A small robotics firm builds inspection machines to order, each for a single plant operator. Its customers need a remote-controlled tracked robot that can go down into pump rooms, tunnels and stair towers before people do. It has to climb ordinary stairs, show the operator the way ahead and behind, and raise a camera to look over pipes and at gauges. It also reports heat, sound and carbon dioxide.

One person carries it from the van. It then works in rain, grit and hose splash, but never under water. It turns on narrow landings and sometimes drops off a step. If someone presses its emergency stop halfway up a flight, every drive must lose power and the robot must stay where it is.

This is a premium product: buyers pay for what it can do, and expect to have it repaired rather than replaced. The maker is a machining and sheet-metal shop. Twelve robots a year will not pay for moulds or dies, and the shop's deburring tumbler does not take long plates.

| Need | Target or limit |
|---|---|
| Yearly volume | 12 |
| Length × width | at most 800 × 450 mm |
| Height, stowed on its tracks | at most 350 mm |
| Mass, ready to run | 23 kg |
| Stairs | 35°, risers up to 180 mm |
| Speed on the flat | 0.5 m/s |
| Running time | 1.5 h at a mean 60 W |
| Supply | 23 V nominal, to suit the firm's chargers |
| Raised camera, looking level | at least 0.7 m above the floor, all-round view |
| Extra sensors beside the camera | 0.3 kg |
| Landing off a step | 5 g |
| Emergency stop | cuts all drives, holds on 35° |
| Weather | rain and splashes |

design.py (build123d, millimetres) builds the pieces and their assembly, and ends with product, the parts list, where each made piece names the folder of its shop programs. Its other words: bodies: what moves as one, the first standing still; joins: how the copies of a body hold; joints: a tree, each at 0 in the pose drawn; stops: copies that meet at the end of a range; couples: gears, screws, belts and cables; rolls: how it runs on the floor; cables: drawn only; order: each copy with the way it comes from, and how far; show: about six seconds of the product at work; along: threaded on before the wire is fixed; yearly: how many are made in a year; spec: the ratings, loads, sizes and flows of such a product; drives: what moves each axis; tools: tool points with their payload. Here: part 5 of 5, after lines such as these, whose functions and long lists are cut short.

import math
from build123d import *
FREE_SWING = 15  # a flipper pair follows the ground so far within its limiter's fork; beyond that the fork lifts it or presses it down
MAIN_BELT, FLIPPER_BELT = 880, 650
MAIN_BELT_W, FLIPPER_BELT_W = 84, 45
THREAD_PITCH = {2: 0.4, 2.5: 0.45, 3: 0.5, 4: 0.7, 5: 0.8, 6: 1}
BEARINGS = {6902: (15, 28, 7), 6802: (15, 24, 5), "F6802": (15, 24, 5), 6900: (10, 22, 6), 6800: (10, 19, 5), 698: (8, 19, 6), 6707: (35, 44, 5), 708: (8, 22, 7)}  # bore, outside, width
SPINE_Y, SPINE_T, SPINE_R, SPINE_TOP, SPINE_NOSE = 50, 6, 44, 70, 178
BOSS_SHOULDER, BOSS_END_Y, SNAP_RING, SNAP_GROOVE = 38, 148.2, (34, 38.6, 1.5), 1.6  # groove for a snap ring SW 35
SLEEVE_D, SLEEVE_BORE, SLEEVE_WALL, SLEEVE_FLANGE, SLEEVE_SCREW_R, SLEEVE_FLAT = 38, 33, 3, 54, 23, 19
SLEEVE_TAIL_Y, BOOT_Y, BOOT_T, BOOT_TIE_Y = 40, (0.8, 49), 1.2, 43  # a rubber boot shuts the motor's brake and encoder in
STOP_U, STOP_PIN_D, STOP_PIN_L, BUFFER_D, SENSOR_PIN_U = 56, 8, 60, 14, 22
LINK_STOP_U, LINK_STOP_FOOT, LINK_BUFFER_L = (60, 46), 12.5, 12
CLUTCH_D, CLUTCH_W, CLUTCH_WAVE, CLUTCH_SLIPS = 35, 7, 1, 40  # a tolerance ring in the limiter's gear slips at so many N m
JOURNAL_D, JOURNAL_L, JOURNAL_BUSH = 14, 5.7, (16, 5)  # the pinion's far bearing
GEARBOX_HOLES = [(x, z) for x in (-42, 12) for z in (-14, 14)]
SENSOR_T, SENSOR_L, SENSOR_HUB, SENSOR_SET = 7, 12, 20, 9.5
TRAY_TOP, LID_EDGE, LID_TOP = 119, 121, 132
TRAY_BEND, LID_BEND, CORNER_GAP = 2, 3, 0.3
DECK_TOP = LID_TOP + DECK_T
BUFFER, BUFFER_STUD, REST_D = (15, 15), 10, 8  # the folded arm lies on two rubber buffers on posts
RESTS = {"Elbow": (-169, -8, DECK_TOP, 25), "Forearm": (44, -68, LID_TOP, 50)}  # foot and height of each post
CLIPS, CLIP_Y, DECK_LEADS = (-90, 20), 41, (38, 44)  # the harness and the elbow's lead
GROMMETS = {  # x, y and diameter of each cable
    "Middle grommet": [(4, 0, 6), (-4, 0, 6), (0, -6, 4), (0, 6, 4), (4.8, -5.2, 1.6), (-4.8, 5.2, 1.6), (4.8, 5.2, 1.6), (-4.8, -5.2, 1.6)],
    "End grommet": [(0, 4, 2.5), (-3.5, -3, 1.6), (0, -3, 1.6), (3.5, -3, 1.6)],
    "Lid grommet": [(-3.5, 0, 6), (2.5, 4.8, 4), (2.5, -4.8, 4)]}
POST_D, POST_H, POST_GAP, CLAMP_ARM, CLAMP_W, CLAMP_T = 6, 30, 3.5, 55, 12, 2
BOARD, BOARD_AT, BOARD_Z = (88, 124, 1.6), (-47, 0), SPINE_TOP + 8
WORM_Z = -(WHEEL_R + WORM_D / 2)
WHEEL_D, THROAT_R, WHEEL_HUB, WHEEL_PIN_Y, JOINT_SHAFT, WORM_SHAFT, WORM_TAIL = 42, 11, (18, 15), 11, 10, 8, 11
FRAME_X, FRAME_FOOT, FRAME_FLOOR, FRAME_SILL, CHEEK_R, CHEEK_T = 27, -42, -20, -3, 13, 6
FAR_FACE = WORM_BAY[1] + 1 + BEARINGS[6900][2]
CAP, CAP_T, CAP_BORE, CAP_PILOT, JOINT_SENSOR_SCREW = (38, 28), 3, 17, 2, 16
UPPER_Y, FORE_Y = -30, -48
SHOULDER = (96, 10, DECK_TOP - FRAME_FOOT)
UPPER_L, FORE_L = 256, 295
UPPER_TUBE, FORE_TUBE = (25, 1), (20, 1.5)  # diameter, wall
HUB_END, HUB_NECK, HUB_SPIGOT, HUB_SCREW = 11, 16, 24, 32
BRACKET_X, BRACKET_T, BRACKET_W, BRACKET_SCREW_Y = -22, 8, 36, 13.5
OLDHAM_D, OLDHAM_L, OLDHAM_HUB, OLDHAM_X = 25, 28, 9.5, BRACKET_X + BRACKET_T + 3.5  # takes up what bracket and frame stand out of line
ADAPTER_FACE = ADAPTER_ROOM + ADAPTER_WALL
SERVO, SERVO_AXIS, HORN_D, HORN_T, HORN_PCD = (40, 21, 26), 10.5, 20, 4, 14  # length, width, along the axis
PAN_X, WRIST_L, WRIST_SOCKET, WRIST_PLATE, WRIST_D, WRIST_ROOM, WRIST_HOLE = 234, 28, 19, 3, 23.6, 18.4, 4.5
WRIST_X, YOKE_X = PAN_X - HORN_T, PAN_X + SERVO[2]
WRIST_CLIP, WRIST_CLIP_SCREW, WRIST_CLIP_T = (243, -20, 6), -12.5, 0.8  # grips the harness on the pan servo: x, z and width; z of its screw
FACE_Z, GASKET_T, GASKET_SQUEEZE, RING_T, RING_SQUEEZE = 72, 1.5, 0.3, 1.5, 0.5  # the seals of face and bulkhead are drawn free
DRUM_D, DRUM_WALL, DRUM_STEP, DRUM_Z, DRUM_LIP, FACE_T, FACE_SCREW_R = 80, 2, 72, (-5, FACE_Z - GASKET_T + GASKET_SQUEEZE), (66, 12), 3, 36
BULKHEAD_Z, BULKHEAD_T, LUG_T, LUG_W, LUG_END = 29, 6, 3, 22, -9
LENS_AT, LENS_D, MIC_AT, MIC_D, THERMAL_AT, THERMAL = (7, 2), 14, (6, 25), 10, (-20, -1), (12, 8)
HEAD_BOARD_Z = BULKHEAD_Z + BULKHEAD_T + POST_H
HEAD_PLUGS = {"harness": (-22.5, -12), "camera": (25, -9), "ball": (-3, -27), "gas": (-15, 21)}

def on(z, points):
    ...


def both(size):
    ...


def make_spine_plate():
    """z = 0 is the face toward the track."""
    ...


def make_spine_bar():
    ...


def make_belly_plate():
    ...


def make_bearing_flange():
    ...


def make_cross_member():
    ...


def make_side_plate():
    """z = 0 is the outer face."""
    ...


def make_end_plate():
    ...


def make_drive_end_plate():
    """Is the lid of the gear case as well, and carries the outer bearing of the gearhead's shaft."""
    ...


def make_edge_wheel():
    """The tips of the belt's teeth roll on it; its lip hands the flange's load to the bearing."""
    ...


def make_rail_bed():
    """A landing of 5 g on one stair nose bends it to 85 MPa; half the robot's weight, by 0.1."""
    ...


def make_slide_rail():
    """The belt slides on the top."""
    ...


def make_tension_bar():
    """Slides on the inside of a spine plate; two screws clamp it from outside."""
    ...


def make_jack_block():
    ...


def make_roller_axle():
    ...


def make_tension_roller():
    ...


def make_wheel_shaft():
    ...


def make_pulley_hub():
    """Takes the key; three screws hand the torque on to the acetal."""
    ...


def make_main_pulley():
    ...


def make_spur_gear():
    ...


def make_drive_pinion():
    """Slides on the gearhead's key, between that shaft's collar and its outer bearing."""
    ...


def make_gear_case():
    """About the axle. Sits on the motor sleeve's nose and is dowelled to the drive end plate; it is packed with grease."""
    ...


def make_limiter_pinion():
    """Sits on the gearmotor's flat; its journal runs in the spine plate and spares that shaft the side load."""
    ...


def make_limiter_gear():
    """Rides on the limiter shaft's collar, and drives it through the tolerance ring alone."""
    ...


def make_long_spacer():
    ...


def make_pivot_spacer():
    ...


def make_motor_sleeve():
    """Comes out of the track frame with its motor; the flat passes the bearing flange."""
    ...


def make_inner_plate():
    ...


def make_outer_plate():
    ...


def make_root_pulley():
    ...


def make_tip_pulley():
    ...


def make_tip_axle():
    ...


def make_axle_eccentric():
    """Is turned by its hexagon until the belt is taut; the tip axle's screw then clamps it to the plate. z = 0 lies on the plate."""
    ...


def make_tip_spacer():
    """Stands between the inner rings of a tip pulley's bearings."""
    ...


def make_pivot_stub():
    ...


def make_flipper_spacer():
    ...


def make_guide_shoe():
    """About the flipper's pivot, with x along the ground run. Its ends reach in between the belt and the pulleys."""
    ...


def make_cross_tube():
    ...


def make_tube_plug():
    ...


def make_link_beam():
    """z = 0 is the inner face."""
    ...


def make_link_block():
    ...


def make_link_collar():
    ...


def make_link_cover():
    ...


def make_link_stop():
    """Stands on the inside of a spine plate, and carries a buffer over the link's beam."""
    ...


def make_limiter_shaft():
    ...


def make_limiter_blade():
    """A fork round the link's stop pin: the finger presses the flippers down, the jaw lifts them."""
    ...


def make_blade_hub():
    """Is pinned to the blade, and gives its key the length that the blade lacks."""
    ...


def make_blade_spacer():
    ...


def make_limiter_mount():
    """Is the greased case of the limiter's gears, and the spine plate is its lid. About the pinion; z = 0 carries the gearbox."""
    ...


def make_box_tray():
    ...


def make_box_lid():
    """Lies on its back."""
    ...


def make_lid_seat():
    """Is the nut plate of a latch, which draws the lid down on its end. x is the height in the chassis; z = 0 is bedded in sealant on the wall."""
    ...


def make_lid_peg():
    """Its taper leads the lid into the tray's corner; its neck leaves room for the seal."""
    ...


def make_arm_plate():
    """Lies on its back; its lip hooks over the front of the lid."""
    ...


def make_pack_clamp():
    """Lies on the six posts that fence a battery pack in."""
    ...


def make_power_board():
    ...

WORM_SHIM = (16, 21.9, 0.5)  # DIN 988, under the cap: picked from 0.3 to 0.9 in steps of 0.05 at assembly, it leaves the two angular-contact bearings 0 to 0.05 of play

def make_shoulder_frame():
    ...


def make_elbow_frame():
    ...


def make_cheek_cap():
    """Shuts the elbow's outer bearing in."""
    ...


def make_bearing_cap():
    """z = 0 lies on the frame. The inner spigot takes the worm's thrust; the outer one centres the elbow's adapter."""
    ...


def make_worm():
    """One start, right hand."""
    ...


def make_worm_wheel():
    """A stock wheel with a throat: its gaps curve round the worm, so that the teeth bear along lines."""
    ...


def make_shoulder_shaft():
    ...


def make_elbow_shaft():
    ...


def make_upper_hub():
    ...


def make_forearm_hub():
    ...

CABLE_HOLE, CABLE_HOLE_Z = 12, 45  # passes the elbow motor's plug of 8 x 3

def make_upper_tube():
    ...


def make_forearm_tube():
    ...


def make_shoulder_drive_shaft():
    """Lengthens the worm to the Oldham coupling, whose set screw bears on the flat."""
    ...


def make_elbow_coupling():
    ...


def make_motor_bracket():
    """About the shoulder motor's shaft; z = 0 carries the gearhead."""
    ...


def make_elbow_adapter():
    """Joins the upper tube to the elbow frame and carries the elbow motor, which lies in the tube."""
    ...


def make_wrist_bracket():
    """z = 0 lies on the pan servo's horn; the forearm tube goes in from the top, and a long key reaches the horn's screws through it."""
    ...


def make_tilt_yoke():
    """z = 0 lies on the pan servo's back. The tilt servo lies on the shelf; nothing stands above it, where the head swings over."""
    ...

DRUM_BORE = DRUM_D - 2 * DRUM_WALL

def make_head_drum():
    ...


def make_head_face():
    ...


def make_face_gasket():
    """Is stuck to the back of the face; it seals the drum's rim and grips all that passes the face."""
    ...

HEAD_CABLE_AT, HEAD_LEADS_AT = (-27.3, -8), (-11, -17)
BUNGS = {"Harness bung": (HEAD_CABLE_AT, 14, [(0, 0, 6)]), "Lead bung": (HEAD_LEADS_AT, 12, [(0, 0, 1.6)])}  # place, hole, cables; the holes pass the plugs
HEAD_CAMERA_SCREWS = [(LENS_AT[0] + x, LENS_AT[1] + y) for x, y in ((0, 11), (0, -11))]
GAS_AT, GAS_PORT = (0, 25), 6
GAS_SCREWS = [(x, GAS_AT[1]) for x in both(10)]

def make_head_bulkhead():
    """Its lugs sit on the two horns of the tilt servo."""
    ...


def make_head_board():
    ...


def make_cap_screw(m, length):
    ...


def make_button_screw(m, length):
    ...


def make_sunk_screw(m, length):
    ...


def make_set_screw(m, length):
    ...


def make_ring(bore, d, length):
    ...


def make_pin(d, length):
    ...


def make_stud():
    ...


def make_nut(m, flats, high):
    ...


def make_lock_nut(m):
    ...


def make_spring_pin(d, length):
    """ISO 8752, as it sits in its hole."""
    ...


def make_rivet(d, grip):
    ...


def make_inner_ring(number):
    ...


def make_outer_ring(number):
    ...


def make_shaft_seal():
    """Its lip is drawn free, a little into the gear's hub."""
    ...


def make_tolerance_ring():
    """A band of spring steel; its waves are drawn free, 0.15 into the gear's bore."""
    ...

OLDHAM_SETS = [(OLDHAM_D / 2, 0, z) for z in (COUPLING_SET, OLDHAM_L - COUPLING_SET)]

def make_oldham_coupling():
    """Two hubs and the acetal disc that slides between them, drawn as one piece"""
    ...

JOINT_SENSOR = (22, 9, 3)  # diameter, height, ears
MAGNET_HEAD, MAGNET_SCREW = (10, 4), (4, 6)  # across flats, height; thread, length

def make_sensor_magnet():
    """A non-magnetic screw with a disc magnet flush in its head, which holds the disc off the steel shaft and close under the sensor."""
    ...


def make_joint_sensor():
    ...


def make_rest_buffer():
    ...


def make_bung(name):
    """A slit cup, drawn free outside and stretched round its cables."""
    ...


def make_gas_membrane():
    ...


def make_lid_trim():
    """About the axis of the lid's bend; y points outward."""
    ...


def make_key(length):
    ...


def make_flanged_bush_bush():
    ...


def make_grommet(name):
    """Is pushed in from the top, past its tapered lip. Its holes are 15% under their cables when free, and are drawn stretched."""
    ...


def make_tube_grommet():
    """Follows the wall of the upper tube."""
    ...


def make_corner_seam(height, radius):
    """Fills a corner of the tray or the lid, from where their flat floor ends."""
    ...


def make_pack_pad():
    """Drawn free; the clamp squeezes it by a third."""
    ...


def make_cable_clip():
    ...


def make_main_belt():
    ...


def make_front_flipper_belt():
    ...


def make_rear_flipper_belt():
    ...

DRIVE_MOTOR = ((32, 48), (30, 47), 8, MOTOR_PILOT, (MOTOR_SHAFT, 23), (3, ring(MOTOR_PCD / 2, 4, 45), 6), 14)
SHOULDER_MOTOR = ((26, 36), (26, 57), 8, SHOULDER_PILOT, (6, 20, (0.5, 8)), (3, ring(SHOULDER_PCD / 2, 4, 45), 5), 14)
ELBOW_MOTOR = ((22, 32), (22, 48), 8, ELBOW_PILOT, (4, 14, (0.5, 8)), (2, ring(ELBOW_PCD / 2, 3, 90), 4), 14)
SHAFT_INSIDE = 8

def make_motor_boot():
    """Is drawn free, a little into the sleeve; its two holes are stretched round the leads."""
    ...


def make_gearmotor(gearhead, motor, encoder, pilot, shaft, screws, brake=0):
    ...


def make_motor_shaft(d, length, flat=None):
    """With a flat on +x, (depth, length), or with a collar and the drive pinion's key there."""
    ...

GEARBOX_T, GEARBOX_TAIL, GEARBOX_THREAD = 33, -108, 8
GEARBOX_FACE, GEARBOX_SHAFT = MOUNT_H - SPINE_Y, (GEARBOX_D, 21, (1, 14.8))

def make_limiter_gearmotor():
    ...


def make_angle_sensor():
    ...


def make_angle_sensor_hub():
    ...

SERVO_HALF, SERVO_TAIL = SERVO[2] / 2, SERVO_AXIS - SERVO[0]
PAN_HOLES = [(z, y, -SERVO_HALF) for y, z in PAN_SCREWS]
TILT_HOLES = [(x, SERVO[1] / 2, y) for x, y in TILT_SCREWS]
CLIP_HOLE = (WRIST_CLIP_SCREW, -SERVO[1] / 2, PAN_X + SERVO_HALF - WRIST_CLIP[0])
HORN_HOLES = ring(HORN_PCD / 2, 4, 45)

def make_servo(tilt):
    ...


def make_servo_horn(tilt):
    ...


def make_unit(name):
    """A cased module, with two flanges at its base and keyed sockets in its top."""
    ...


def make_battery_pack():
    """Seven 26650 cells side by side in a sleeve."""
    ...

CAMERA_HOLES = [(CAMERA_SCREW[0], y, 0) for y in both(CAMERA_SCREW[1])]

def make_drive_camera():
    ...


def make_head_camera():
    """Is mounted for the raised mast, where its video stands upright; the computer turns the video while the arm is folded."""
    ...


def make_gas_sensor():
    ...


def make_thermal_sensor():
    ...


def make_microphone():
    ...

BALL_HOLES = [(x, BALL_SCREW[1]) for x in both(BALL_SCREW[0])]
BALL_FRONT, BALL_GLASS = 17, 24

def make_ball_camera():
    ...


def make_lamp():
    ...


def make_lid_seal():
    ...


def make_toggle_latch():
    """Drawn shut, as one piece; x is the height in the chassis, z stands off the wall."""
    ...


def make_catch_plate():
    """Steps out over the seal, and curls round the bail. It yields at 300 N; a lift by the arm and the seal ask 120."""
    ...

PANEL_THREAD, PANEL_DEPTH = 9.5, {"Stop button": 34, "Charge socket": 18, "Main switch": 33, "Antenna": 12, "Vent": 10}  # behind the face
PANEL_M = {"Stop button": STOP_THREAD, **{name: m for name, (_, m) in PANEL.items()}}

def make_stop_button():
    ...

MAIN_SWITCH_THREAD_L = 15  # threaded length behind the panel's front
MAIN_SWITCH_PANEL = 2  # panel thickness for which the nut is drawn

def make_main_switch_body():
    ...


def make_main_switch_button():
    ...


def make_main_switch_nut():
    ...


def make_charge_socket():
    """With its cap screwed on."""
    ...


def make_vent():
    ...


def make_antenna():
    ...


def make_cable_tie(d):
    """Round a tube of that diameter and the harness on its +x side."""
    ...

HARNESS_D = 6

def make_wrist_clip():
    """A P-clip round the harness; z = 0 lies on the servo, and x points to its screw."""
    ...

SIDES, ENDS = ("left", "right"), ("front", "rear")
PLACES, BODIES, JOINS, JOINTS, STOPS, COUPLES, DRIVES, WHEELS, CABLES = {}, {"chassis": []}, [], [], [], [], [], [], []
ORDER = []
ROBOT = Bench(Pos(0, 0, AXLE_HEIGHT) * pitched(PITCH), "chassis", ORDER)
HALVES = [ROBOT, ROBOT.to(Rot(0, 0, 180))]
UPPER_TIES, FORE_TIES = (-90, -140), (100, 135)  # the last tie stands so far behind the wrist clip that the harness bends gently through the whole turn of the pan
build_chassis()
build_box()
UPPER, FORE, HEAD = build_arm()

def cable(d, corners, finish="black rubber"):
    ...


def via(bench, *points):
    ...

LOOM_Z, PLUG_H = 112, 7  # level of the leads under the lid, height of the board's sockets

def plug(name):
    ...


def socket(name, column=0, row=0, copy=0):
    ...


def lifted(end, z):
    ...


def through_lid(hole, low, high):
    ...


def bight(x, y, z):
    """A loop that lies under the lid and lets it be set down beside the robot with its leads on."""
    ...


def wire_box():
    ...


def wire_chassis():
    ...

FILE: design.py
def wire_arm():
    """The leads lie in a loop beside the shoulder, stand and hang in two at the elbow and hang in two at the wrist: enough for each joint's whole range."""
    deck, motor_z = DECK_TOP + 4.1, SHOULDER[2] + WORM_Z
    sensor_y, sensor_r = FAR_FACE + JOINT_SENSOR[1] / 2, JOINT_SENSOR[0] / 2
    tail = BRACKET_X - SHOULDER_MOTOR[0][1] - SHOULDER_MOTOR[1][1] - SHOULDER_MOTOR[6] - SHOULDER_MOTOR[2]
    cable(4, lifted(plug("shoulder"), LOOM_Z) + bight(100, -56, LOOM_Z) + through_lid(2, LOOM_Z, motor_z) + via(ROBOT, (-155, SHOULDER[1], motor_z), (tail, SHOULDER[1], motor_z)))
    x, y = SHOULDER[0], SHOULDER[1] + sensor_y  # each joint's sensor joins its motor's cable at the encoder
    cable(1.6, via(ROBOT, (x, y, SHOULDER[2] - sensor_r), (x, y, motor_z), (50, y, motor_z), (0, 31, motor_z), (tail + 4, 31, motor_z), (tail + 4, SHOULDER[1] + SHOULDER_MOTOR[1][0] / 2 - 1, motor_z)))
    hole, tail = -HUB_NECK - CABLE_HOLE_Z, FRAME_X + CAP_T + ADAPTER_FACE + ELBOW_MOTOR[0][1] + ELBOW_MOTOR[1][1] + ELBOW_MOTOR[6] + ELBOW_MOTOR[2] - UPPER_L
    cable(4, lifted(plug("elbow"), LOOM_Z - 4) + bight(120, -50, LOOM_Z - 4) + through_lid(1, LOOM_Z - 4, 158)
          + via(ROBOT, (-142, 12, 158), (-142, DECK_LEADS[1], deck), (CLIPS[1] + 20, DECK_LEADS[1], deck), (76, 56, deck), (106, 56, deck), (106, 56, 178))
          + via(UPPER, (hole, 32, 2), (hole, UPPER_Y - 5, 0), (tail + 20, UPPER_Y, 0), (tail, UPPER_Y, 0)))
    y = UPPER_Y + sensor_y
    cable(1.6, via(UPPER, (-UPPER_L, y, -WORM_Z - sensor_r), (-UPPER_L, y, 4), (-205, y, 4), (-180, UPPER_Y + 15, 0), (hole - 30, UPPER_Y + 15, 0), (hole - 14, UPPER_Y + 24, 0), (hole - 3.8, UPPER_Y + 24, 0),
                   (hole - 3.8, UPPER_Y + 4, 0), (tail, UPPER_Y + 4, 0)))
    over, beside = (UPPER_TUBE[0] + HARNESS_D) / 2 + 0.3, FORE_Y + (FORE_TUBE[0] + HARNESS_D) / 2 + 0.3
    under, top = HEAD_BOARD_Z, BULKHEAD_Z + BULKHEAD_T
    yoke, (x, z, _), y = FORE.to(Pos(0, FORE_Y, 0), "yoke"), WRIST_CLIP, -SERVO[1] / 2 - WRIST_CLIP_T - HARNESS_D / 2
    cable(HARNESS_D, lifted(socket("Control computer", 0, 2), LOOM_Z + 6) + via(ROBOT, (140, 8, LOOM_Z + 6), (140, -42, LOOM_Z + 6), (-100, -42, LOOM_Z + 6)) + through_lid(0, LOOM_Z - 12, 165)
          + via(ROBOT, (-150, -2, 165), (-152, DECK_LEADS[0], deck), (CLIPS[1] + 20, DECK_LEADS[0], deck), (80, 47, deck), (114, 47, deck), (114, 47, 192))
          + via(UPPER, (-34, 34, over + 2), (-64, UPPER_Y, over), (UPPER_TIES[1] - 20, UPPER_Y, over), (-158, UPPER_Y + 6, 56), (-200, UPPER_Y - 6, 56), (-198, UPPER_Y - 25, -22))
          + via(FORE, (21, beside + 1, -47), (21, beside, 0), (80, beside, 0), (FORE_TIES[1] + 20, beside, 0), (FORE_TIES[1] + 32, FORE_Y + 14, -50))
          + via(yoke, (202, y - 4, -52), (x - 18, y, z), (x + 10, y, z), (FORE_L - 22, -28, -38))
          + via(HEAD, (*HEAD_CABLE_AT, -3), (*HEAD_CABLE_AT, top + 3), (*HEAD_PLUGS["harness"], under - 9)))
    cable(2.5, via(yoke, (x - 6, y, z), (x - 6, y, -38), (x + 6, 0, -38), (x + 6, 0, SERVO_TAIL)))  # the servos' cores leave the harness at its clip
    cable(2.5, via(yoke, (PAN_X + 8, SERVO[1] / 2, -22), (YOKE_X - 5, 14.4, -16), (FORE_L - 26, 14.4, -8), (FORE_L - 16, SERVO_HALF, -4)))
    lead = lambda name, *points: cable(1.6, via(HEAD, (*HEAD_PLUGS[name], under - 4), *points))  # each hangs in a loop that lets its plug be drawn
    lead("camera", (*HEAD_PLUGS["camera"], top + 3), (29, 6, top + 3), (29, 6, top + 14), (LENS_AT[0] + 13, 6, top + 14))
    lead("gas", (*HEAD_PLUGS["gas"], top + 20), (-25, 17, top + 18), (-23, 23, top + 5), (-13.5, GAS_AT[1], top + 5))
    lead("ball", (*HEAD_PLUGS["ball"], top + 6), (-16, -28, top + 6), (-15, -28, top + 20), (*HEAD_LEADS_AT, top + 20), (*HEAD_LEADS_AT, BULKHEAD_Z - 6), (-2, -18, 13), (4, -26, 7.5))


wire_box()
wire_chassis()
wire_arm()

# Pieces

def made(material, finish, *names):
    return {name: {"folder": name.lower().replace(" ", "_"), "material": material, "finish": finish} for name in names}


def bought(what, material, finish, grams, **words):
    return {"bought": what, "material": material, "finish": finish, "grams": grams, **words}


def threads(m, points, depth, way=(0, 0, -1), male=False, pitch=None):
    return [{"male": male, "d": m, "pitch": pitch or THREAD_PITCH[m], "from": list(p), "to": list(Vector(*p) + Vector(*way) * depth)} for p in points]


def gearmotor(name, what, sizes, grams, finish="black paint"):
    m, holes, depth = sizes[5]
    return {name: bought(what, "steel", finish, grams, threads=threads(m, on(0, holes), depth)), f"{name} shaft": bought(what, "steel C45", "steel", round(0.006 * sizes[4][0] ** 2 * (sizes[4][1] + SHAFT_INSIDE), 1))}


def standard(name):
    kind, _, size = name.partition(",")[0].rpartition(" ")
    norm = {"Cap screw": "ISO4762", "Button screw": "ISO7380", "Sunk screw": "ISO10642", "Set screw": "ISO4026", "Pin": "ISO2338", "Rivet": "RIVET", "Lock nut": "ISO10511"}
    if kind in norm:
        return {"bought": f"{norm[kind]} {size}", "material": "stainless steel 304", "finish": "stainless steel"}
    if kind == "Spring pin":
        d, length = map(int, size.split("x"))
        return bought(f"slotted spring pin ISO 8752 {d} x {length}, heavy duty, stainless", "stainless steel 420", "stainless steel", round(0.0037 * d * d * length, 2))
    if kind == "Key":
        return bought(f"parallel key DIN 6885 A {size}", "steel C45", "steel", round(0.18 * int(size[4:]), 1))
    if not name.endswith(("inner ring", "outer ring")):
        return None
    number, inner = name.split()[1], name.endswith("inner ring")
    special = {"F6802": ("flanged ball bearing F6802-2RS, 15 x 24 x 5, flange 26", 3, 5), "6707": ("thin-section ball bearing 6707-2RS, 35 x 44 x 5", 6, 9),
               "708": ("sealed angular-contact ball bearing 708 A, 8 x 22 x 7, 30 degrees", 4, 8)}
    if number in special:
        return bought(special[number][0], "bearing steel 100Cr6", "steel", special[number][2 - inner])
    return {"bought": "deep-groove ball bearing {}-2RS, {} x {} x {}".format(number, *BEARINGS[int(number)]), "material": "bearing steel 100Cr6", "finish": "steel"}


ALUMINIUM, SHEET, ACETAL, STAINLESS = "aluminium 6061-T6", "aluminium 5052-H32", "acetal (POM)", "stainless steel 303"
BRIGHT, DARK, GREY, BLACK = "aluminium", "#3a3e47 paint", "#79859a paint", "#17171a paint"
PANEL_PITCH = {16: 1, 12: 1.5, 6: 0.75}
LIMITER_UNIT = "self-locking worm gear motor 24 V 7 rpm, 6.5 N m, 12 N m peak, 66 x 44, shaft 10 mm, sealed IP65"
SERVO_UNIT = "robot servo 12 V, metal gears, 2 N m stall, with position encoder"
SENSOR_UNIT, BALL_UNIT = "hollow-shaft magnetic angle encoder, absolute, bore 15, 0 to 5 V, potted IP67", "waterproof wide-angle ball camera 12 V 1 W"
SWITCH_UNIT = "panel push button 16 mm, latching, flush, 3 A"
BELT = "timing belt T10, {} wide, endless, {} long, with guide rib, rubber facing and welded cleats"
panel = lambda name: threads(PANEL_M[name], [(0, 0, 0)], PANEL_THREAD, male=True, pitch=PANEL_PITCH[PANEL_M[name]])
unit = lambda name, what, finish, grams: {name: bought(what, "aluminium and FR4", finish, grams)}

PIECES = {
    **made(ALUMINIUM, BRIGHT, "Spine bar", "Rail bed", "Link stop", "Lid seat", "Bearing flange", "Cross member", "Side plate", "End plate", "Drive end plate", "Gear case", "Tension bar", "Jack block", "Pulley hub",
           "Motor sleeve", "Blade hub", "Blade spacer", "Limiter mount", "Inner plate", "Outer plate", "Flipper spacer", "Tip spacer", "Tube plug",
           "Shoulder frame", "Elbow frame", "Bearing cap", "Cheek cap", "Upper hub", "Forearm hub", "Upper tube", "Forearm tube", "Elbow coupling", "Motor bracket", "Elbow adapter"),
    **made(ALUMINIUM, DARK, "Spine plate", "Cross tube"),
    **made(ALUMINIUM, GREY, "Link beam", "Link block", "Link collar"),
    **made(ALUMINIUM, BLACK, "Wrist bracket", "Tilt yoke", "Head drum", "Head face"),
    **made(SHEET, DARK, "Box tray", "Box lid", "Arm plate", "Belly plate"),
    **made(SHEET, GREY, "Link cover"),
    **made(SHEET, BRIGHT, "Pack clamp"),
    **made(ACETAL, "#1c1c1f plastic", "Main pulley", "Root pulley", "Tip pulley", "Edge wheel", "Tension roller", "Guide shoe", "Lid peg", "Head bulkhead"),
    **made(ACETAL, "#dcd8cc plastic", "Slide rail"),
    **made(STAINLESS, "stainless steel", "Wheel shaft", "Long spacer", "Pivot spacer", "Tip axle", "Axle eccentric", "Pivot stub", "Roller axle", "Shoulder drive shaft"),
    **made("stainless steel 420", "stainless steel", "Limiter shaft", "Shoulder shaft", "Elbow shaft"),  # from bar that is sold hardened and tempered, 600 MPa yield
    **made("stainless steel 304", "stainless steel", "Limiter blade"),
    **made("stainless steel 420", "stainless steel", "Worm"),
    **made("steel C45", "blackened steel", "Spur gear", "Drive pinion", "Limiter gear", "Limiter pinion"),
    **made("rubber EPDM", "black rubber", "Face gasket"),
    **made("FR4", "green plastic", "Power board", "Head board"),
    "Main belt": bought(BELT.format(MAIN_BELT_W, MAIN_BELT), "rubber", "#2b2a2a rubber", 480, flexible=True),
    **{f"{end.title()} flipper belt": bought(BELT.format(FLIPPER_BELT_W, FLIPPER_BELT), "rubber", "#2b2a2a rubber", 195, flexible=True) for end in ENDS},
    **gearmotor("Drive motor", "brushless motor 24 V 100 W 12000 rpm, 30 mm, with heavy-duty 32 mm planetary gearhead 86:1, 8 N m, 12 N m peak, spring-applied brake 0.1 N m 3 W, and encoder 500", DRIVE_MOTOR, 520),
    **gearmotor("Shoulder motor", "planetary gear motor 26 mm, 24 V 45 W, 125 rpm, 1.8 N m, with spring-applied brake 0.1 N m 1 W and encoder", SHOULDER_MOTOR, 295),
    **gearmotor("Elbow motor", "planetary gear motor 22 mm, 24 V 18 W, 125 rpm, 0.75 N m, with spring-applied brake 0.1 N m 1 W and encoder", ELBOW_MOTOR, 150),
    "Limiter gearmotor": bought(LIMITER_UNIT, "steel and zinc", "zinc steel", 520, threads=threads(4, on(0, GEARBOX_HOLES), GEARBOX_THREAD)),
    "Limiter gearmotor shaft": bought(LIMITER_UNIT, "steel C45", "steel", 17),
    "Tolerance ring": bought(f"tolerance ring {CLUTCH_D} x {CLUTCH_W}, for a groove in the shaft, slips at {CLUTCH_SLIPS} N m", "stainless spring steel 301", "stainless steel", 2.4, flexible=True),
    "Worm wheel": bought("throated worm wheel, module 1.5, 25 teeth, one start, right hand, bored 10 and drilled for its pin", "aluminium bronze CuAl10Fe5Ni5", "bronze", 115),
    "Oldham coupling": bought("Oldham coupling 25 x 28, bores 6 and 8, 4 N m, for 1 mm of offset", "aluminium", BRIGHT, 26, threads=threads(4, OLDHAM_SETS, OLDHAM_D / 2 - WORM_SHAFT / 2, (-1, 0, 0))),
    "Joint sensor": bought("sealed magnetic angle sensor 22 mm with ears, absolute, 0 to 5 V", "PA6-GF30", "black plastic", 6),
    "Sensor magnet": bought("magnet screw M4 x 6 for angle sensors, A4 with thread lock, hexagon 10 x 4, holding a neodymium N35 disc 6 x 2.5 magnetised across", "stainless steel 316", "stainless steel", 3.2,
                            threads=threads(MAGNET_SCREW[0], [(0, 0, 0)], MAGNET_SCREW[1], male=True)),
    "Shaft seal": bought("radial shaft seal 25 x 32 x 4, NBR", "rubber NBR", "black rubber", 2),
    "Stop pin": bought("hardened dowel pin 8 m6 x 60, martensitic stainless, ISO 8734", "stainless steel 420", "stainless steel", 23),
    "Rest buffer": bought("rubber buffer 15 x 15 M4, one stud 10 mm", "rubber NR", "black rubber", 5, threads=threads(4, [(0, 0, 0)], BUFFER_STUD, male=True)),
    **{f"{name} rest post": bought(f"aluminium round spacer M4 x {high}, threaded, outside {REST_D}", "aluminium", BLACK, round(0.1 * high, 1), threads=threads(4, [(0, 0, 0)], high, (0, 0, 1))) for name, (*_, high) in RESTS.items()},
    **{name: bought(f"slit sealing bung for a {hole} hole, for {len(leads)} cable{'s' * (len(leads) > 1)}", "rubber EPDM", "black rubber", 0.8, flexible=True) for name, (_, hole, leads) in BUNGS.items()},
    "Bulkhead seal": bought("foam ring 72 x 76 x 1.5", "foam EPDM", "black rubber", 0.1),
    "Gas membrane": bought("press-in vent with PTFE membrane, for a 6 hole, IP67", "TPE", "white plastic", 0.1),
    "Lid trim": bought("self-adhesive corner trim 10 x 9, PVC, anthracite, cut to length", "PVC", "#3a3e47 plastic", 8),
    "Pinion bush": bought("plain sleeve bush 14 x 16 x 5, plastic", "filled pa6 with solid lubricant", "dark grey plastic", 0.3),
    "Pan servo": bought(SERVO_UNIT, "aluminium", "#1f6fe0 paint", 50, threads=threads(2, PAN_HOLES, 4, (0, 0, 1)) + threads(2, [CLIP_HOLE], 4, (0, 1, 0))),
    "Pan servo horn": bought(SERVO_UNIT, "aluminium", BRIGHT, 5, threads=threads(2, on(SERVO_HALF + HORN_T, HORN_HOLES), HORN_T - 0.2)),
    "Tilt servo": bought(SERVO_UNIT + " and idler", "aluminium", BLACK, 50, threads=threads(2, TILT_HOLES, 4, (0, -1, 0))),
    "Tilt servo horns": bought(SERVO_UNIT + " and idler", "aluminium", BRIGHT, 9, threads=[t for s in both(1) for t in threads(2, on(s * (SERVO_HALF + HORN_T), HORN_HOLES), HORN_T - 0.2, (0, 0, -s))]),
    "Angle sensor": bought(SENSOR_UNIT, "PA6-GF30", "black plastic", 10),
    "Angle sensor hub": bought(SENSOR_UNIT, "aluminium", BRIGHT, 8, threads=threads(3, [(SENSOR_HUB / 2, 0, SENSOR_SET)], 2.5, (-1, 0, 0))),
    "Link bush": bought("flanged plain bush 15 x 17 x 12, flange 23, plastic", "filled pa6 with solid lubricant", "dark grey plastic", 1.15),
    "Stop buffer": bought("polyurethane buffer sleeve 8 x 14 x 20, 95 Shore A", "TPU", "black rubber", 2.5),
    "Link buffer": bought("polyurethane buffer sleeve 8 x 14 x 12, 95 Shore A", "TPU", "black rubber", 1.5),
    "Motor boot": bought("rubber end cap for a 38 tube, 48 long, pierced for two cables", "rubber EPDM", "black rubber", 10, flexible=True),
    "Boot tie": bought("cable tie 3.6 x 140", "PA6", "black plastic", 0.5, flexible=True),
    "Snap ring": bought("snap ring for shafts SW 35, 1.5 thick, groove 34 x 1.6", "stainless spring steel 301", "stainless steel", 2.9, flexible=True),
    "Worm shim": bought("shim rings DIN 988 16 x 22, picked to 0.3 to 0.9", "stainless steel 304", "stainless steel", 0.7),
    "Washer 6x18": bought("large washer ISO 7093 M6", "stainless steel 304", "stainless steel", 2.8),
    "Washer 4x12": bought("large washer ISO 7093 M4", "stainless steel 304", "stainless steel", 0.8),
    "Washer M5": {"bought": "ISO7089 M5", "material": "stainless steel 304", "finish": "stainless steel"},
    "Shim ring": bought("shim ring 10 x 13 x 1", "stainless steel 304", "stainless steel", 0.4),
    "Wrist clip": bought("P-clip for a 6 mm cable, 6 wide, nylon", "PA6", "black plastic", 0.2),
    "Board standoff": {"bought": "STANDOFF M3x8"},
    "Floor stud": {"bought": "STUD M3x10"},
    **{name: bought("aluminium round spacer M3 x 30, threaded, outside 6", "aluminium", BRIGHT, 1.8, threads=threads(3, [(0, 0, 0)], POST_H, (0, 0, 1))) for name in ("Pack post", "Head post")},
    "Pack pad": bought("self-adhesive foam tape 10 x 3", "foam EPDM", "black rubber", 0.7),
    **{name: bought(f"slit sealing grommet for {len(holes)} cables, for a 20 hole in 2 mm sheet", "rubber EPDM", "black rubber", 2.5, flexible=True) for name, holes in GROMMETS.items()},
    "Tube grommet": bought("slit sealing grommet for 2 cables, for a 12 hole in 1 mm wall", "rubber EPDM", "black rubber", 0.7, flexible=True),
    "Lid seal": bought("foam edge seal, H section for 2 mm sheet, joined to a frame", "foam EPDM", "black rubber", 12),
    **{f"{pan} corner seam": bought("neutral silicone sealant from the cartridge, anthracite", "silicone", "#3a3e47 rubber", grams) for pan, grams in (("Tray", 0.4), ("Lid", 0.15))},
    "Sealing washer": bought("bonded seal M4, 4.5 x 7 x 1", "stainless steel 304", "stainless steel", 0.2),
    "Cable clip": bought("self-adhesive cable clip 24 x 14", "PA6", "black plastic", 0.8),
    "Toggle latch": bought("toggle latch 28 x 16, wire bail, stainless, 200 N", "stainless steel 304", "stainless steel", 6),
    "Catch plate": bought("hooked catch plate for toggle latch 28 x 16, 11 wide, 1.5 thick", "stainless steel 304", "stainless steel", 1.8),
    "Upper cable tie": bought("cable tie 3.6 x 140", "PA6", "black plastic", 0.5, flexible=True),
    "Forearm cable tie": bought("cable tie 3.6 x 140", "PA6", "black plastic", 0.5, flexible=True),
    "Battery pack": bought("LiFePO4 battery pack 7S 26650, 23 V 2.4 Ah, with protection board and thermistor", "cells in a sleeve", "#2456a6 plastic", 600),
    **unit("Servo driver", "servo driver for brushless motors, 50 V 5 A, 15 A peak", BLACK, 205),
    **unit("Control computer", "control computer with video encoder, 12 V 6 W", BRIGHT, 180),
    **unit("Converter", "DC/DC converter 24 V to 12 V, 50 W", BLACK, 40),
    **unit("Wireless adapter", "wireless LAN adapter 5 V 2 W", "white plastic", 20),
    **unit("Inertial unit", "inertial sensor unit, 9 axes, 5 V", "red plastic", 12),
    "Brake resistor": bought("braking resistor 3.3 ohm 50 W, in an aluminium case", "aluminium", BRIGHT, 35),
    "Drive camera": bought("waterproof camera 12 V 1 W, 628 x 586", "aluminium", BLACK, 25, threads=threads(3, CAMERA_HOLES, 6)),
    "Head camera": bought("waterproof camera 12 V 1 W, 628 x 586, M12 lens", "aluminium", "#0c0c10 plastic", 30, threads=threads(2, on(0, HEAD_CAMERA_SCREWS), 5, (0, 0, 1))),
    "Ball camera": bought(BALL_UNIT, "ASA", BLACK, 40, threads=threads(2, on(BULKHEAD_Z, BALL_HOLES), 5)),
    "Ball camera glass": bought(BALL_UNIT, "glass", "chrome", 2),
    "Gas sensor": bought("CO2 sensor module 5 V, 0 to 5000 ppm", "ABS", "grey plastic", 6, threads=threads(2, on(0, GAS_SCREWS), 5, (0, 0, 1))),
    "Thermal sensor": bought("thermopile array sensor 5 V, -20 to 200 C", "steel", "chrome", 2),
    "Microphone": bought("waterproof electret microphone 10 x 8, with pins", "aluminium", "black felt", 1),
    "Lamp": bought("white LED 3 mm, 20 mA", "epoxy", "white plastic", 0.2),
    "Stop button": bought("emergency stop button 16 mm, 30 mm head, twist release, 2 NC, IP65", "PA6", "red plastic", 18, threads=panel("Stop button")),
    "Charge socket": bought("circular panel socket M16, 2 poles, 5 A, IP67, with screw cap", "nickel brass", "nickel", 14, threads=panel("Charge socket")),
    "Main switch body": bought(SWITCH_UNIT, "stainless steel 304", "stainless steel", 13.7, threads=threads(16, [(0, 0, 0)], MAIN_SWITCH_THREAD_L, male=True, pitch=1)),
    "Main switch button": bought(SWITCH_UNIT, "stainless steel 304", "stainless steel", 2.3),
    "Main switch nut": bought(SWITCH_UNIT, "nickel brass", "nickel", 2.4, threads=threads(16, [(0, 0, -MAIN_SWITCH_PANEL)], 3, pitch=1)),
    "Vent": bought("membrane vent plug M12 x 1.5, IP67", "PA6", "black plastic", 2.5, threads=panel("Vent")),
    "Antenna": bought("2.4 GHz stub antenna on a bulkhead socket", "TPE", "black rubber", 9, threads=panel("Antenna")),
    **{f"Panel nut M{m}": bought(f"panel nut M{m} x {p}", "brass", "nickel", grams, threads=threads(m, [(0, 0, 0)], high, (0, 0, 1), pitch=p)) for (m, p), high, grams in zip(PANEL_PITCH.items(), (3, 4, 2), (2.8, 2.7, 0.5))},
    **{name: standard(name) for name in PLACES if standard(name)},
}


def copies(name, piece):
    return [place * piece for place in PLACES[name]]


if __name__ == "__main__":
    assembly = Compound(children=[
        *copies("Spine plate", make_spine_plate()),  # Spine plate
        *copies("Pinion bush", make_ring(JOURNAL_D, *JOURNAL_BUSH)),  # Pinion bush
        *copies("Link stop", make_link_stop()),  # Link stop
        *copies("Link buffer", make_ring(STOP_PIN_D - 0.3, BUFFER_D, LINK_BUFFER_L)),  # Link buffer
        *copies("Cross member", make_cross_member()),  # Cross member
        *copies("Motor sleeve", make_motor_sleeve()),  # Motor sleeve
        *copies("Drive motor", make_gearmotor(*DRIVE_MOTOR)),  # Drive motor
        *copies("Drive motor shaft", make_motor_shaft(*DRIVE_MOTOR[4])),  # Drive motor shaft
        *copies("Motor boot", make_motor_boot()),  # Motor boot
        *copies("Boot tie", make_ring(SLEEVE_D + 2 * BOOT_T, SLEEVE_D + 2 * BOOT_T + 2, 3.6)),  # Boot tie
        *copies("Jack block", make_jack_block()),  # Jack block
        *copies("Tension bar", make_tension_bar()),  # Tension bar
        *copies("Roller axle", make_roller_axle()),  # Roller axle
        *copies("Tension roller", make_tension_roller()),  # Tension roller
        *copies("Spine bar", make_spine_bar()),  # Spine bar
        *copies("Limiter shaft", make_limiter_shaft()),  # Limiter shaft
        *copies("Tolerance ring", make_tolerance_ring()),  # Tolerance ring
        *copies("Limiter gear", make_limiter_gear()),  # Limiter gear
        *copies("Blade spacer", make_blade_spacer()),  # Blade spacer
        *copies("Limiter blade", make_limiter_blade()),  # Limiter blade
        *copies("Blade hub", make_blade_hub()),  # Blade hub
        *copies("Link beam", make_link_beam()),  # Link beam
        *copies("Link bush", make_flanged_bush_bush()),  # Link bush
        *copies("Stop pin", make_pin(STOP_PIN_D, STOP_PIN_L)),  # Stop pin
        *copies("Stop buffer", make_ring(STOP_PIN_D - 0.3, BUFFER_D, 20)),  # Stop buffer
        *copies("Link block", make_link_block()),  # Link block
        *copies("Angle sensor", make_angle_sensor()),  # Angle sensor
        *copies("Angle sensor hub", make_angle_sensor_hub()),  # Angle sensor hub
        *copies("Link cover", make_link_cover()),  # Link cover
        *copies("Spur gear", make_spur_gear()),  # Spur gear
        *copies("Long spacer", make_long_spacer()),  # Long spacer
        *copies("Cross tube", make_cross_tube()),  # Cross tube
        *copies("Link collar", make_link_collar()),  # Link collar
        *copies("Tube plug", make_tube_plug()),  # Tube plug
        *copies("Bearing flange", make_bearing_flange()),  # Bearing flange
        *copies("Limiter gearmotor", make_limiter_gearmotor()),  # Limiter gearmotor
        *copies("Limiter gearmotor shaft", make_motor_shaft(*GEARBOX_SHAFT)),  # Limiter gearmotor shaft
        *copies("Limiter mount", make_limiter_mount()),  # Limiter mount
        *copies("Limiter pinion", make_limiter_pinion()),  # Limiter pinion
        *copies("Belly plate", make_belly_plate()),  # Belly plate
        *copies("Rail bed", make_rail_bed()),  # Rail bed
        *copies("Slide rail", make_slide_rail()),  # Slide rail
        *copies("Wheel shaft", make_wheel_shaft()),  # Wheel shaft
        *copies("Main pulley", make_main_pulley()),  # Main pulley
        *copies("Pulley hub", make_pulley_hub()),  # Pulley hub
        *copies("Main belt", make_main_belt()),  # Main belt
        *copies("Gear case", make_gear_case()),  # Gear case
        *copies("Shaft seal", make_shaft_seal()),  # Shaft seal
        *copies("Drive pinion", make_drive_pinion()),  # Drive pinion
        *copies("End plate", make_end_plate()),  # End plate
        *copies("Drive end plate", make_drive_end_plate()),  # Drive end plate
        *copies("Edge wheel", make_edge_wheel()),  # Edge wheel
        *copies("Snap ring", make_ring(*SNAP_RING)),  # Snap ring
        *copies("Side plate", make_side_plate()),  # Side plate
        *copies("Pivot spacer", make_pivot_spacer()),  # Pivot spacer
        *copies("Inner plate", make_inner_plate()),  # Inner plate
        *copies("Flipper spacer", make_flipper_spacer()),  # Flipper spacer
        *copies("Tip axle", make_tip_axle()),  # Tip axle
        *copies("Axle eccentric", make_axle_eccentric()),  # Axle eccentric
        *copies("Guide shoe", make_guide_shoe()),  # Guide shoe
        *copies("Tip pulley", make_tip_pulley()),  # Tip pulley
        *copies("Tip spacer", make_tip_spacer()),  # Tip spacer
        *copies("Root pulley", make_root_pulley()),  # Root pulley
        *copies("Front flipper belt", make_front_flipper_belt()),  # Front flipper belt
        *copies("Pivot stub", make_pivot_stub()),  # Pivot stub
        *copies("Outer plate", make_outer_plate()),  # Outer plate
        *copies("Rear flipper belt", make_rear_flipper_belt()),  # Rear flipper belt
        *copies("Box tray", make_box_tray()),  # Box tray
        *copies("Tray corner seam", make_corner_seam(TRAY_TOP - SPINE_TOP, TRAY_BEND)),  # Tray corner seam
        *copies("Board standoff", make_ring(3, 4.2, BOARD_Z - SPINE_TOP)),  # Board standoff
        *copies("Floor stud", make_stud()),  # Floor stud
        *copies("Pack post", make_ring(3, POST_D, POST_H)),  # Pack post
        *copies("Middle grommet", make_grommet("Middle grommet")),  # Middle grommet
        *copies("End grommet", make_grommet("End grommet")),  # End grommet
        *copies("Stop button", make_stop_button()),  # Stop button
        *copies("Charge socket", make_charge_socket()),  # Charge socket
        *copies("Main switch body", make_main_switch_body()),  # Main switch body
        *copies("Main switch button", make_main_switch_button()),  # Main switch button
        *copies("Main switch nut", make_main_switch_nut()),  # Main switch nut
        *copies("Antenna", make_antenna()),  # Antenna
        *copies("Vent", make_vent()),  # Vent
        *copies("Drive camera", make_drive_camera()),  # Drive camera
        *copies("Lid seat", make_lid_seat()),  # Lid seat
        *copies("Servo driver", make_unit("Servo driver")),  # Servo driver
        *copies("Control computer", make_unit("Control computer")),  # Control computer
        *copies("Converter", make_unit("Converter")),  # Converter
        *copies("Wireless adapter", make_unit("Wireless adapter")),  # Wireless adapter
        *copies("Inertial unit", make_unit("Inertial unit")),  # Inertial unit
        *copies("Brake resistor", make_unit("Brake resistor")),  # Brake resistor
        *copies("Power board", make_power_board()),  # Power board
        *copies("Battery pack", make_battery_pack()),  # Battery pack
        *copies("Pack clamp", make_pack_clamp()),  # Pack clamp

        *copies("Pack pad", make_pack_pad()),  # Pack pad
        *copies("Lid seal", make_lid_seal()),  # Lid seal
        *copies("Box lid", make_box_lid()),  # Box lid
        *copies("Lid corner seam", make_corner_seam(LID_TOP - LID_EDGE, LID_BEND)),  # Lid corner seam
        *copies("Lid grommet", make_grommet("Lid grommet")),  # Lid grommet
        *copies("Lid peg", make_lid_peg()),  # Lid peg
        *copies("Lid trim", make_lid_trim()),  # Lid trim
        *copies("Catch plate", make_catch_plate()),  # Catch plate
        *copies("Arm plate", make_arm_plate()),  # Arm plate
        *copies("Sealing washer", make_ring(4.5, 7, 1)),  # Sealing washer
        *copies("Cable clip", make_cable_clip()),  # Cable clip
        *copies("Elbow rest post", make_ring(4, REST_D, RESTS["Elbow"][3])),  # Elbow rest post
        *copies("Forearm rest post", make_ring(4, REST_D, RESTS["Forearm"][3])),  # Forearm rest post
        *copies("Rest buffer", make_rest_buffer()),  # Rest buffer
        *copies("Shoulder frame", make_shoulder_frame()),  # Shoulder frame
        *copies("Worm", make_worm()),  # Worm
        *copies("Shoulder drive shaft", make_shoulder_drive_shaft()),  # Shoulder drive shaft
        *copies("Worm shim", make_ring(*WORM_SHIM)),  # Worm shim
        *copies("Bearing cap", make_bearing_cap()),  # Bearing cap
        *copies("Oldham coupling", make_oldham_coupling()),  # Oldham coupling
        *copies("Worm wheel", make_worm_wheel()),  # Worm wheel
        *copies("Upper hub", make_upper_hub()),  # Upper hub
        *copies("Shoulder shaft", make_shoulder_shaft()),  # Shoulder shaft
        *copies("Sensor magnet", make_sensor_magnet()),  # Sensor magnet
        *copies("Joint sensor", make_joint_sensor()),  # Joint sensor
        *copies("Upper tube", make_upper_tube()),  # Upper tube
        *copies("Tube grommet", make_tube_grommet()),  # Tube grommet
        *copies("Motor bracket", make_motor_bracket()),  # Motor bracket
        *copies("Shoulder motor", make_gearmotor(*SHOULDER_MOTOR)),  # Shoulder motor
        *copies("Shoulder motor shaft", make_motor_shaft(*SHOULDER_MOTOR[4])),  # Shoulder motor shaft
        *copies("Elbow frame", make_elbow_frame()),  # Elbow frame
        *copies("Elbow coupling", make_elbow_coupling()),  # Elbow coupling
        *copies("Elbow adapter", make_elbow_adapter()),  # Elbow adapter
        *copies("Elbow motor", make_gearmotor(*ELBOW_MOTOR)),  # Elbow motor
        *copies("Elbow motor shaft", make_motor_shaft(*ELBOW_MOTOR[4])),  # Elbow motor shaft
        *copies("Forearm hub", make_forearm_hub()),  # Forearm hub
        *copies("Elbow shaft", make_elbow_shaft()),  # Elbow shaft
        *copies("Cheek cap", make_cheek_cap()),  # Cheek cap
        *copies("Forearm tube", make_forearm_tube()),  # Forearm tube
        *copies("Wrist bracket", make_wrist_bracket()),  # Wrist bracket
        *copies("Pan servo", make_servo(False)),  # Pan servo
        *copies("Pan servo horn", make_servo_horn(False)),  # Pan servo horn
        *copies("Wrist clip", make_wrist_clip()),  # Wrist clip
        *copies("Tilt yoke", make_tilt_yoke()),  # Tilt yoke
        *copies("Tilt servo", make_servo(True)),  # Tilt servo
        *copies("Tilt servo horns", make_servo_horn(True)),  # Tilt servo horns
        *copies("Head bulkhead", make_head_bulkhead()),  # Head bulkhead
        *copies("Bulkhead seal", make_ring(DRUM_STEP, DRUM_BORE - 0.2, RING_T)),  # Bulkhead seal
        *copies("Gas membrane", make_gas_membrane()),  # Gas membrane
        *copies("Harness bung", make_bung("Harness bung")),  # Harness bung
        *copies("Lead bung", make_bung("Lead bung")),  # Lead bung
        *copies("Head camera", make_head_camera()),  # Head camera
        *copies("Gas sensor", make_gas_sensor()),  # Gas sensor
        *copies("Ball camera", make_ball_camera()),  # Ball camera
        *copies("Ball camera glass", make_pin(BALL_GLASS, 2)),  # Ball camera glass
        *copies("Head drum", make_head_drum()),  # Head drum
        *copies("Head face", make_head_face()),  # Head face
        *copies("Face gasket", make_face_gasket()),  # Face gasket
        *copies("Microphone", make_microphone()),  # Microphone
        *copies("Thermal sensor", make_thermal_sensor()),  # Thermal sensor
        *copies("Head post", make_ring(3, POST_D, POST_H)),  # Head post
        *copies("Head board", make_head_board()),  # Head board
        *copies("Lamp", make_lamp()),  # Lamp
        *copies("Upper cable tie", make_cable_tie(UPPER_TUBE[0])),  # Upper cable tie
        *copies("Forearm cable tie", make_cable_tie(FORE_TUBE[0])),  # Forearm cable tie
        *copies("Toggle latch", make_toggle_latch()),  # Toggle latch
        *copies("Bearing 6707 inner ring", make_inner_ring(6707)),  # Bearing 6707 inner ring
        *copies("Bearing 6707 outer ring", make_outer_ring(6707)),  # Bearing 6707 outer ring
        *copies("Bearing 6800 inner ring", make_inner_ring(6800)),  # Bearing 6800 inner ring
        *copies("Bearing 6800 outer ring", make_outer_ring(6800)),  # Bearing 6800 outer ring
        *copies("Bearing 6802 inner ring", make_inner_ring(6802)),  # Bearing 6802 inner ring
        *copies("Bearing 6802 outer ring", make_outer_ring(6802)),  # Bearing 6802 outer ring
        *copies("Bearing 6900 inner ring", make_inner_ring(6900)),  # Bearing 6900 inner ring
        *copies("Bearing 6900 outer ring", make_outer_ring(6900)),  # Bearing 6900 outer ring
        *copies("Bearing 6902 inner ring", make_inner_ring(6902)),  # Bearing 6902 inner ring
        *copies("Bearing 6902 outer ring", make_outer_ring(6902)),  # Bearing 6902 outer ring
        *copies("Bearing 698 inner ring", make_inner_ring(698)),  # Bearing 698 inner ring
        *copies("Bearing 698 outer ring", make_outer_ring(698)),  # Bearing 698 outer ring
        *copies("Bearing 708 inner ring", make_inner_ring(708)),  # Bearing 708 inner ring
        *copies("Bearing 708 outer ring", make_outer_ring(708)),  # Bearing 708 outer ring
        *copies("Bearing F6802 inner ring", make_inner_ring("F6802")),  # Bearing F6802 inner ring
        *copies("Bearing F6802 outer ring", make_outer_ring("F6802")),  # Bearing F6802 outer ring
        *copies("Button screw M3x10", make_button_screw(3, 10)),  # Button screw M3x10
        *copies("Button screw M3x12, nylon patch", make_button_screw(3, 12)),  # Button screw M3x12, nylon patch
        *copies("Button screw M3x6, thread lock", make_button_screw(3, 6)),  # Button screw M3x6, thread lock
        *copies("Button screw M3x8, thread lock", make_button_screw(3, 8)),  # Button screw M3x8, thread lock
        *copies("Button screw M4x12, thread lock", make_button_screw(4, 12)),  # Button screw M4x12, thread lock
        *copies("Button screw M4x16, thread lock", make_button_screw(4, 16)),  # Button screw M4x16, thread lock
        *copies("Button screw M4x6, thread lock", make_button_screw(4, 6)),  # Button screw M4x6, thread lock
        *copies("Button screw M4x8, thread lock", make_button_screw(4, 8)),  # Button screw M4x8, thread lock
        *copies("Button screw M5x10, thread lock", make_button_screw(5, 10)),  # Button screw M5x10, thread lock
        *copies("Button screw M6x12, thread lock", make_button_screw(6, 12)),  # Button screw M6x12, thread lock
        *copies("Cap screw M2x10, nylon patch", make_cap_screw(2, 10)),  # Cap screw M2x10, nylon patch
        *copies("Cap screw M2x5, nylon patch", make_cap_screw(2, 5)),  # Cap screw M2x5, nylon patch
        *copies("Cap screw M2x6, thread lock", make_cap_screw(2, 6)),  # Cap screw M2x6, thread lock
        *copies("Cap screw M3x12, thread lock", make_cap_screw(3, 12)),  # Cap screw M3x12, thread lock
        *copies("Cap screw M3x20, thread lock", make_cap_screw(3, 20)),  # Cap screw M3x20, thread lock
        *copies("Cap screw M3x6, thread lock", make_cap_screw(3, 6)),  # Cap screw M3x6, thread lock
        *copies("Cap screw M3x8, thread lock", make_cap_screw(3, 8)),  # Cap screw M3x8, thread lock
        *copies("Cap screw M4x10, thread lock", make_cap_screw(4, 10)),  # Cap screw M4x10, thread lock
        *copies("Cap screw M4x14, thread lock", make_cap_screw(4, 14)),  # Cap screw M4x14, thread lock
        *copies("Cap screw M5x16, thread lock", make_cap_screw(5, 16)),  # Cap screw M5x16, thread lock
        *copies("Key 5x5x16", make_key(16)),  # Key 5x5x16
        *copies("Key 5x5x22", make_key(22)),  # Key 5x5x22
        *copies("Key 5x5x25", make_key(25)),  # Key 5x5x25
        *copies("Lock nut M3", make_lock_nut(3)),  # Lock nut M3
        *copies("Lock nut M4", make_lock_nut(4)),  # Lock nut M4
        *copies("Panel nut M12", make_nut(12, 15, 4)),  # Panel nut M12
        *copies("Panel nut M16", make_nut(16, 19, 3)),  # Panel nut M16
        *copies("Panel nut M6", make_nut(6, 8, 2)),  # Panel nut M6
        *copies("Pin 3x12", make_pin(3, 12)),  # Pin 3x12
        *copies("Rivet 2x3.5", make_rivet(2, 3.5)),  # Rivet 2x3.5
        *copies("Set screw M3x3, thread lock", make_set_screw(3, 3)),  # Set screw M3x3, thread lock
        *copies("Set screw M3x5, thread lock", make_set_screw(3, 5)),  # Set screw M3x5, thread lock
        *copies("Set screw M4x8, thread lock", make_set_screw(4, 8)),  # Set screw M4x8, thread lock
        *copies("Set screw M5x30, nylon patch", make_set_screw(5, 30)),  # Set screw M5x30, nylon patch
        *copies("Shim ring", make_ring(10.1, 13, 1)),  # Shim ring
        *copies("Spring pin 3x12", make_spring_pin(3, 12)),  # Spring pin 3x12
        *copies("Spring pin 3x24", make_spring_pin(3, 24)),  # Spring pin 3x24
        *copies("Spring pin 4x16", make_spring_pin(4, 16)),  # Spring pin 4x16
        *copies("Spring pin 4x18", make_spring_pin(4, 18)),  # Spring pin 4x18
        *copies("Spring pin 4x20", make_spring_pin(4, 20)),  # Spring pin 4x20
        *copies("Spring pin 4x24", make_spring_pin(4, 24)),  # Spring pin 4x24
        *copies("Sunk screw M3x16, thread lock", make_sunk_screw(3, 16)),  # Sunk screw M3x16, thread lock
        *copies("Sunk screw M4x10, thread lock", make_sunk_screw(4, 10)),  # Sunk screw M4x10, thread lock
        *copies("Sunk screw M4x12, thread lock", make_sunk_screw(4, 12)),  # Sunk screw M4x12, thread lock
        *copies("Sunk screw M4x14, thread lock", make_sunk_screw(4, 14)),  # Sunk screw M4x14, thread lock
        *copies("Sunk screw M4x16", make_sunk_screw(4, 16)),  # Sunk screw M4x16
        *copies("Sunk screw M4x40", make_sunk_screw(4, 40)),  # Sunk screw M4x40
        *copies("Sunk screw M5x14, thread lock", make_sunk_screw(5, 14)),  # Sunk screw M5x14, thread lock
        *copies("Washer 4x12", make_ring(4.3, 12, 1)),  # Washer 4x12
        *copies("Washer 6x18", make_ring(6.4, 18, 1.6)),  # Washer 6x18
        *copies("Washer M5", make_ring(5.3, 10, 1)),  # Washer M5
    ])

product = {
    "name": "Tracked stair-climbing inspection robot",
    "yearly": 12,
    "pieces": PIECES,
    "bodies": BODIES,
    "joins": JOINS,
    "joints": sorted(JOINTS, key=lambda joint: ["chassis", "front limiter", "rear limiter", "front flipper", "rear flipper", "upper arm", "forearm", "yoke"].index(joint["on"])),
    "stops": STOPS,
    "couples": COUPLES,
    "drives": DRIVES,
    "tools": [{"on": "Head face-1", "at": HEAD.point((0, 0, FACE_Z + FACE_T)), "payload_kg": 0.3}],
    "rolls": {"along": [1, 0, 0], "wheels": WHEELS},
    # Rails
    #   Battery, 23 V 30 A: both packs, each through its 15 A fuse on the power board. The charge socket feeds it through a 5 A fuse and a diode.
    #   Switched, 23 V 3 A: battery through a fuse and the main switch; feeds the logic converter and the stop button.
    #   Coil, 23 V 0.5 A: switched rail through the stop button's two contacts and the watchdog's switch; feeds both relays, all four brakes and the track drivers' enable inputs.
    #   Motors, 23 V 28 A peak: battery through two 40 A relays in series, which nothing bridges. They close 0.3 s after the coil rail, which has by then charged this one through a diode and 22 ohms;
    #     the computer reads the rail and the point between the relays, and won't start with a welded contact. It feeds, each through its own fuse,
    #     both track drivers (15 A) and the four bridges (10 A); the servo converter (3 A) and the brake chopper (4 A) lie behind the bridges' fuse, with fuses of their own.
    #     With the relays open or the packs full, the chopper holds it under 27.7 V: its resistor on the box's floor takes 230 W, where a descent frees 65 W. A 28 V suppressor backs it up.
    #   Logic, 12 V 4 A: first converter to the computer, which makes 5 V 2 A for encoders, sensors and the wireless adapter, and feeds the head board (1 A fuse), which makes its own 5 V.
    #   Servos, 12 V 4 A: second converter, which limits its current, through the computer's harness socket and cores of its own to the two servos.
    # Drivers and inputs
    #   Track motors (5 A rated, 10 A peak) with their encoders: one servo driver each, by a 6 mm cable through the middle grommet; a 1.6 mm lead brings each driver its enable.
    #   Track brakes (0.13 A): one switch each on the power board, by 1.6 mm leads. Their springs shut them within 10 ms when the coil rail drops.
    #   Limiter motors (1 A rated, held to 1.3 A), shoulder motor (1.9 A, held to 1.8 A) and elbow motor (0.8 A, held to 1 A): one bridge each on the power board, by 4 mm cables.
    #     An absolute sensor on each of these four axes shares that plug, so no axis needs homing; so do the brakes of shoulder and elbow (0.04 A), which a contact of the computer lifts.
    #   Sensors of the flippers' free swing and the two drive cameras: the computer's inputs, through the front and rear grommets.
    #   Both head cameras, lamps, gas and thermal sensors, microphone: the head board, by the 6 mm harness along the arm; video and sound have screens.
    #   Pan and tilt servos: three cores that leave the harness at the wrist clip, and run on from the one servo's second socket to the other.
    #   Stop button, main switch, charge socket and brake resistor: their plugs on the power board. The stop cuts all eight drives and shuts the brakes; the limiters' worms lock themselves. There is no fan.
    "cables": CABLES,
    "order": ORDER,
    "show": [
        {"move": {"roll": 300, "rear limiter": 0, "rear flipper": 12, "front limiter": FREE_SWING, "front flipper": -FREE_SWING}, "seconds": 1.5},
        {"move": {"shoulder": 90, "elbow": 165, "rear flipper": 0}, "seconds": 2},
        {"move": {"head pan": 180, "head tilt": 85, "rear limiter": -7}, "seconds": 1.3},
        {"move": {"head pan": 240, "head tilt": 110, "front limiter": 0, "front flipper": 0, "rear limiter": 0}, "seconds": 1.2},
    ],
    "spec": {"grams": 23000, "volts": 23, "watts": 60, "run_hours": 1.5, "use": "vehicle, outdoor",
             "loads": [{"joint": d["joint"], "newton_metres": CLUTCH_SLIPS if "limiter" in d["joint"] else d["peak"]} for d in DRIVES[:6]]},
}
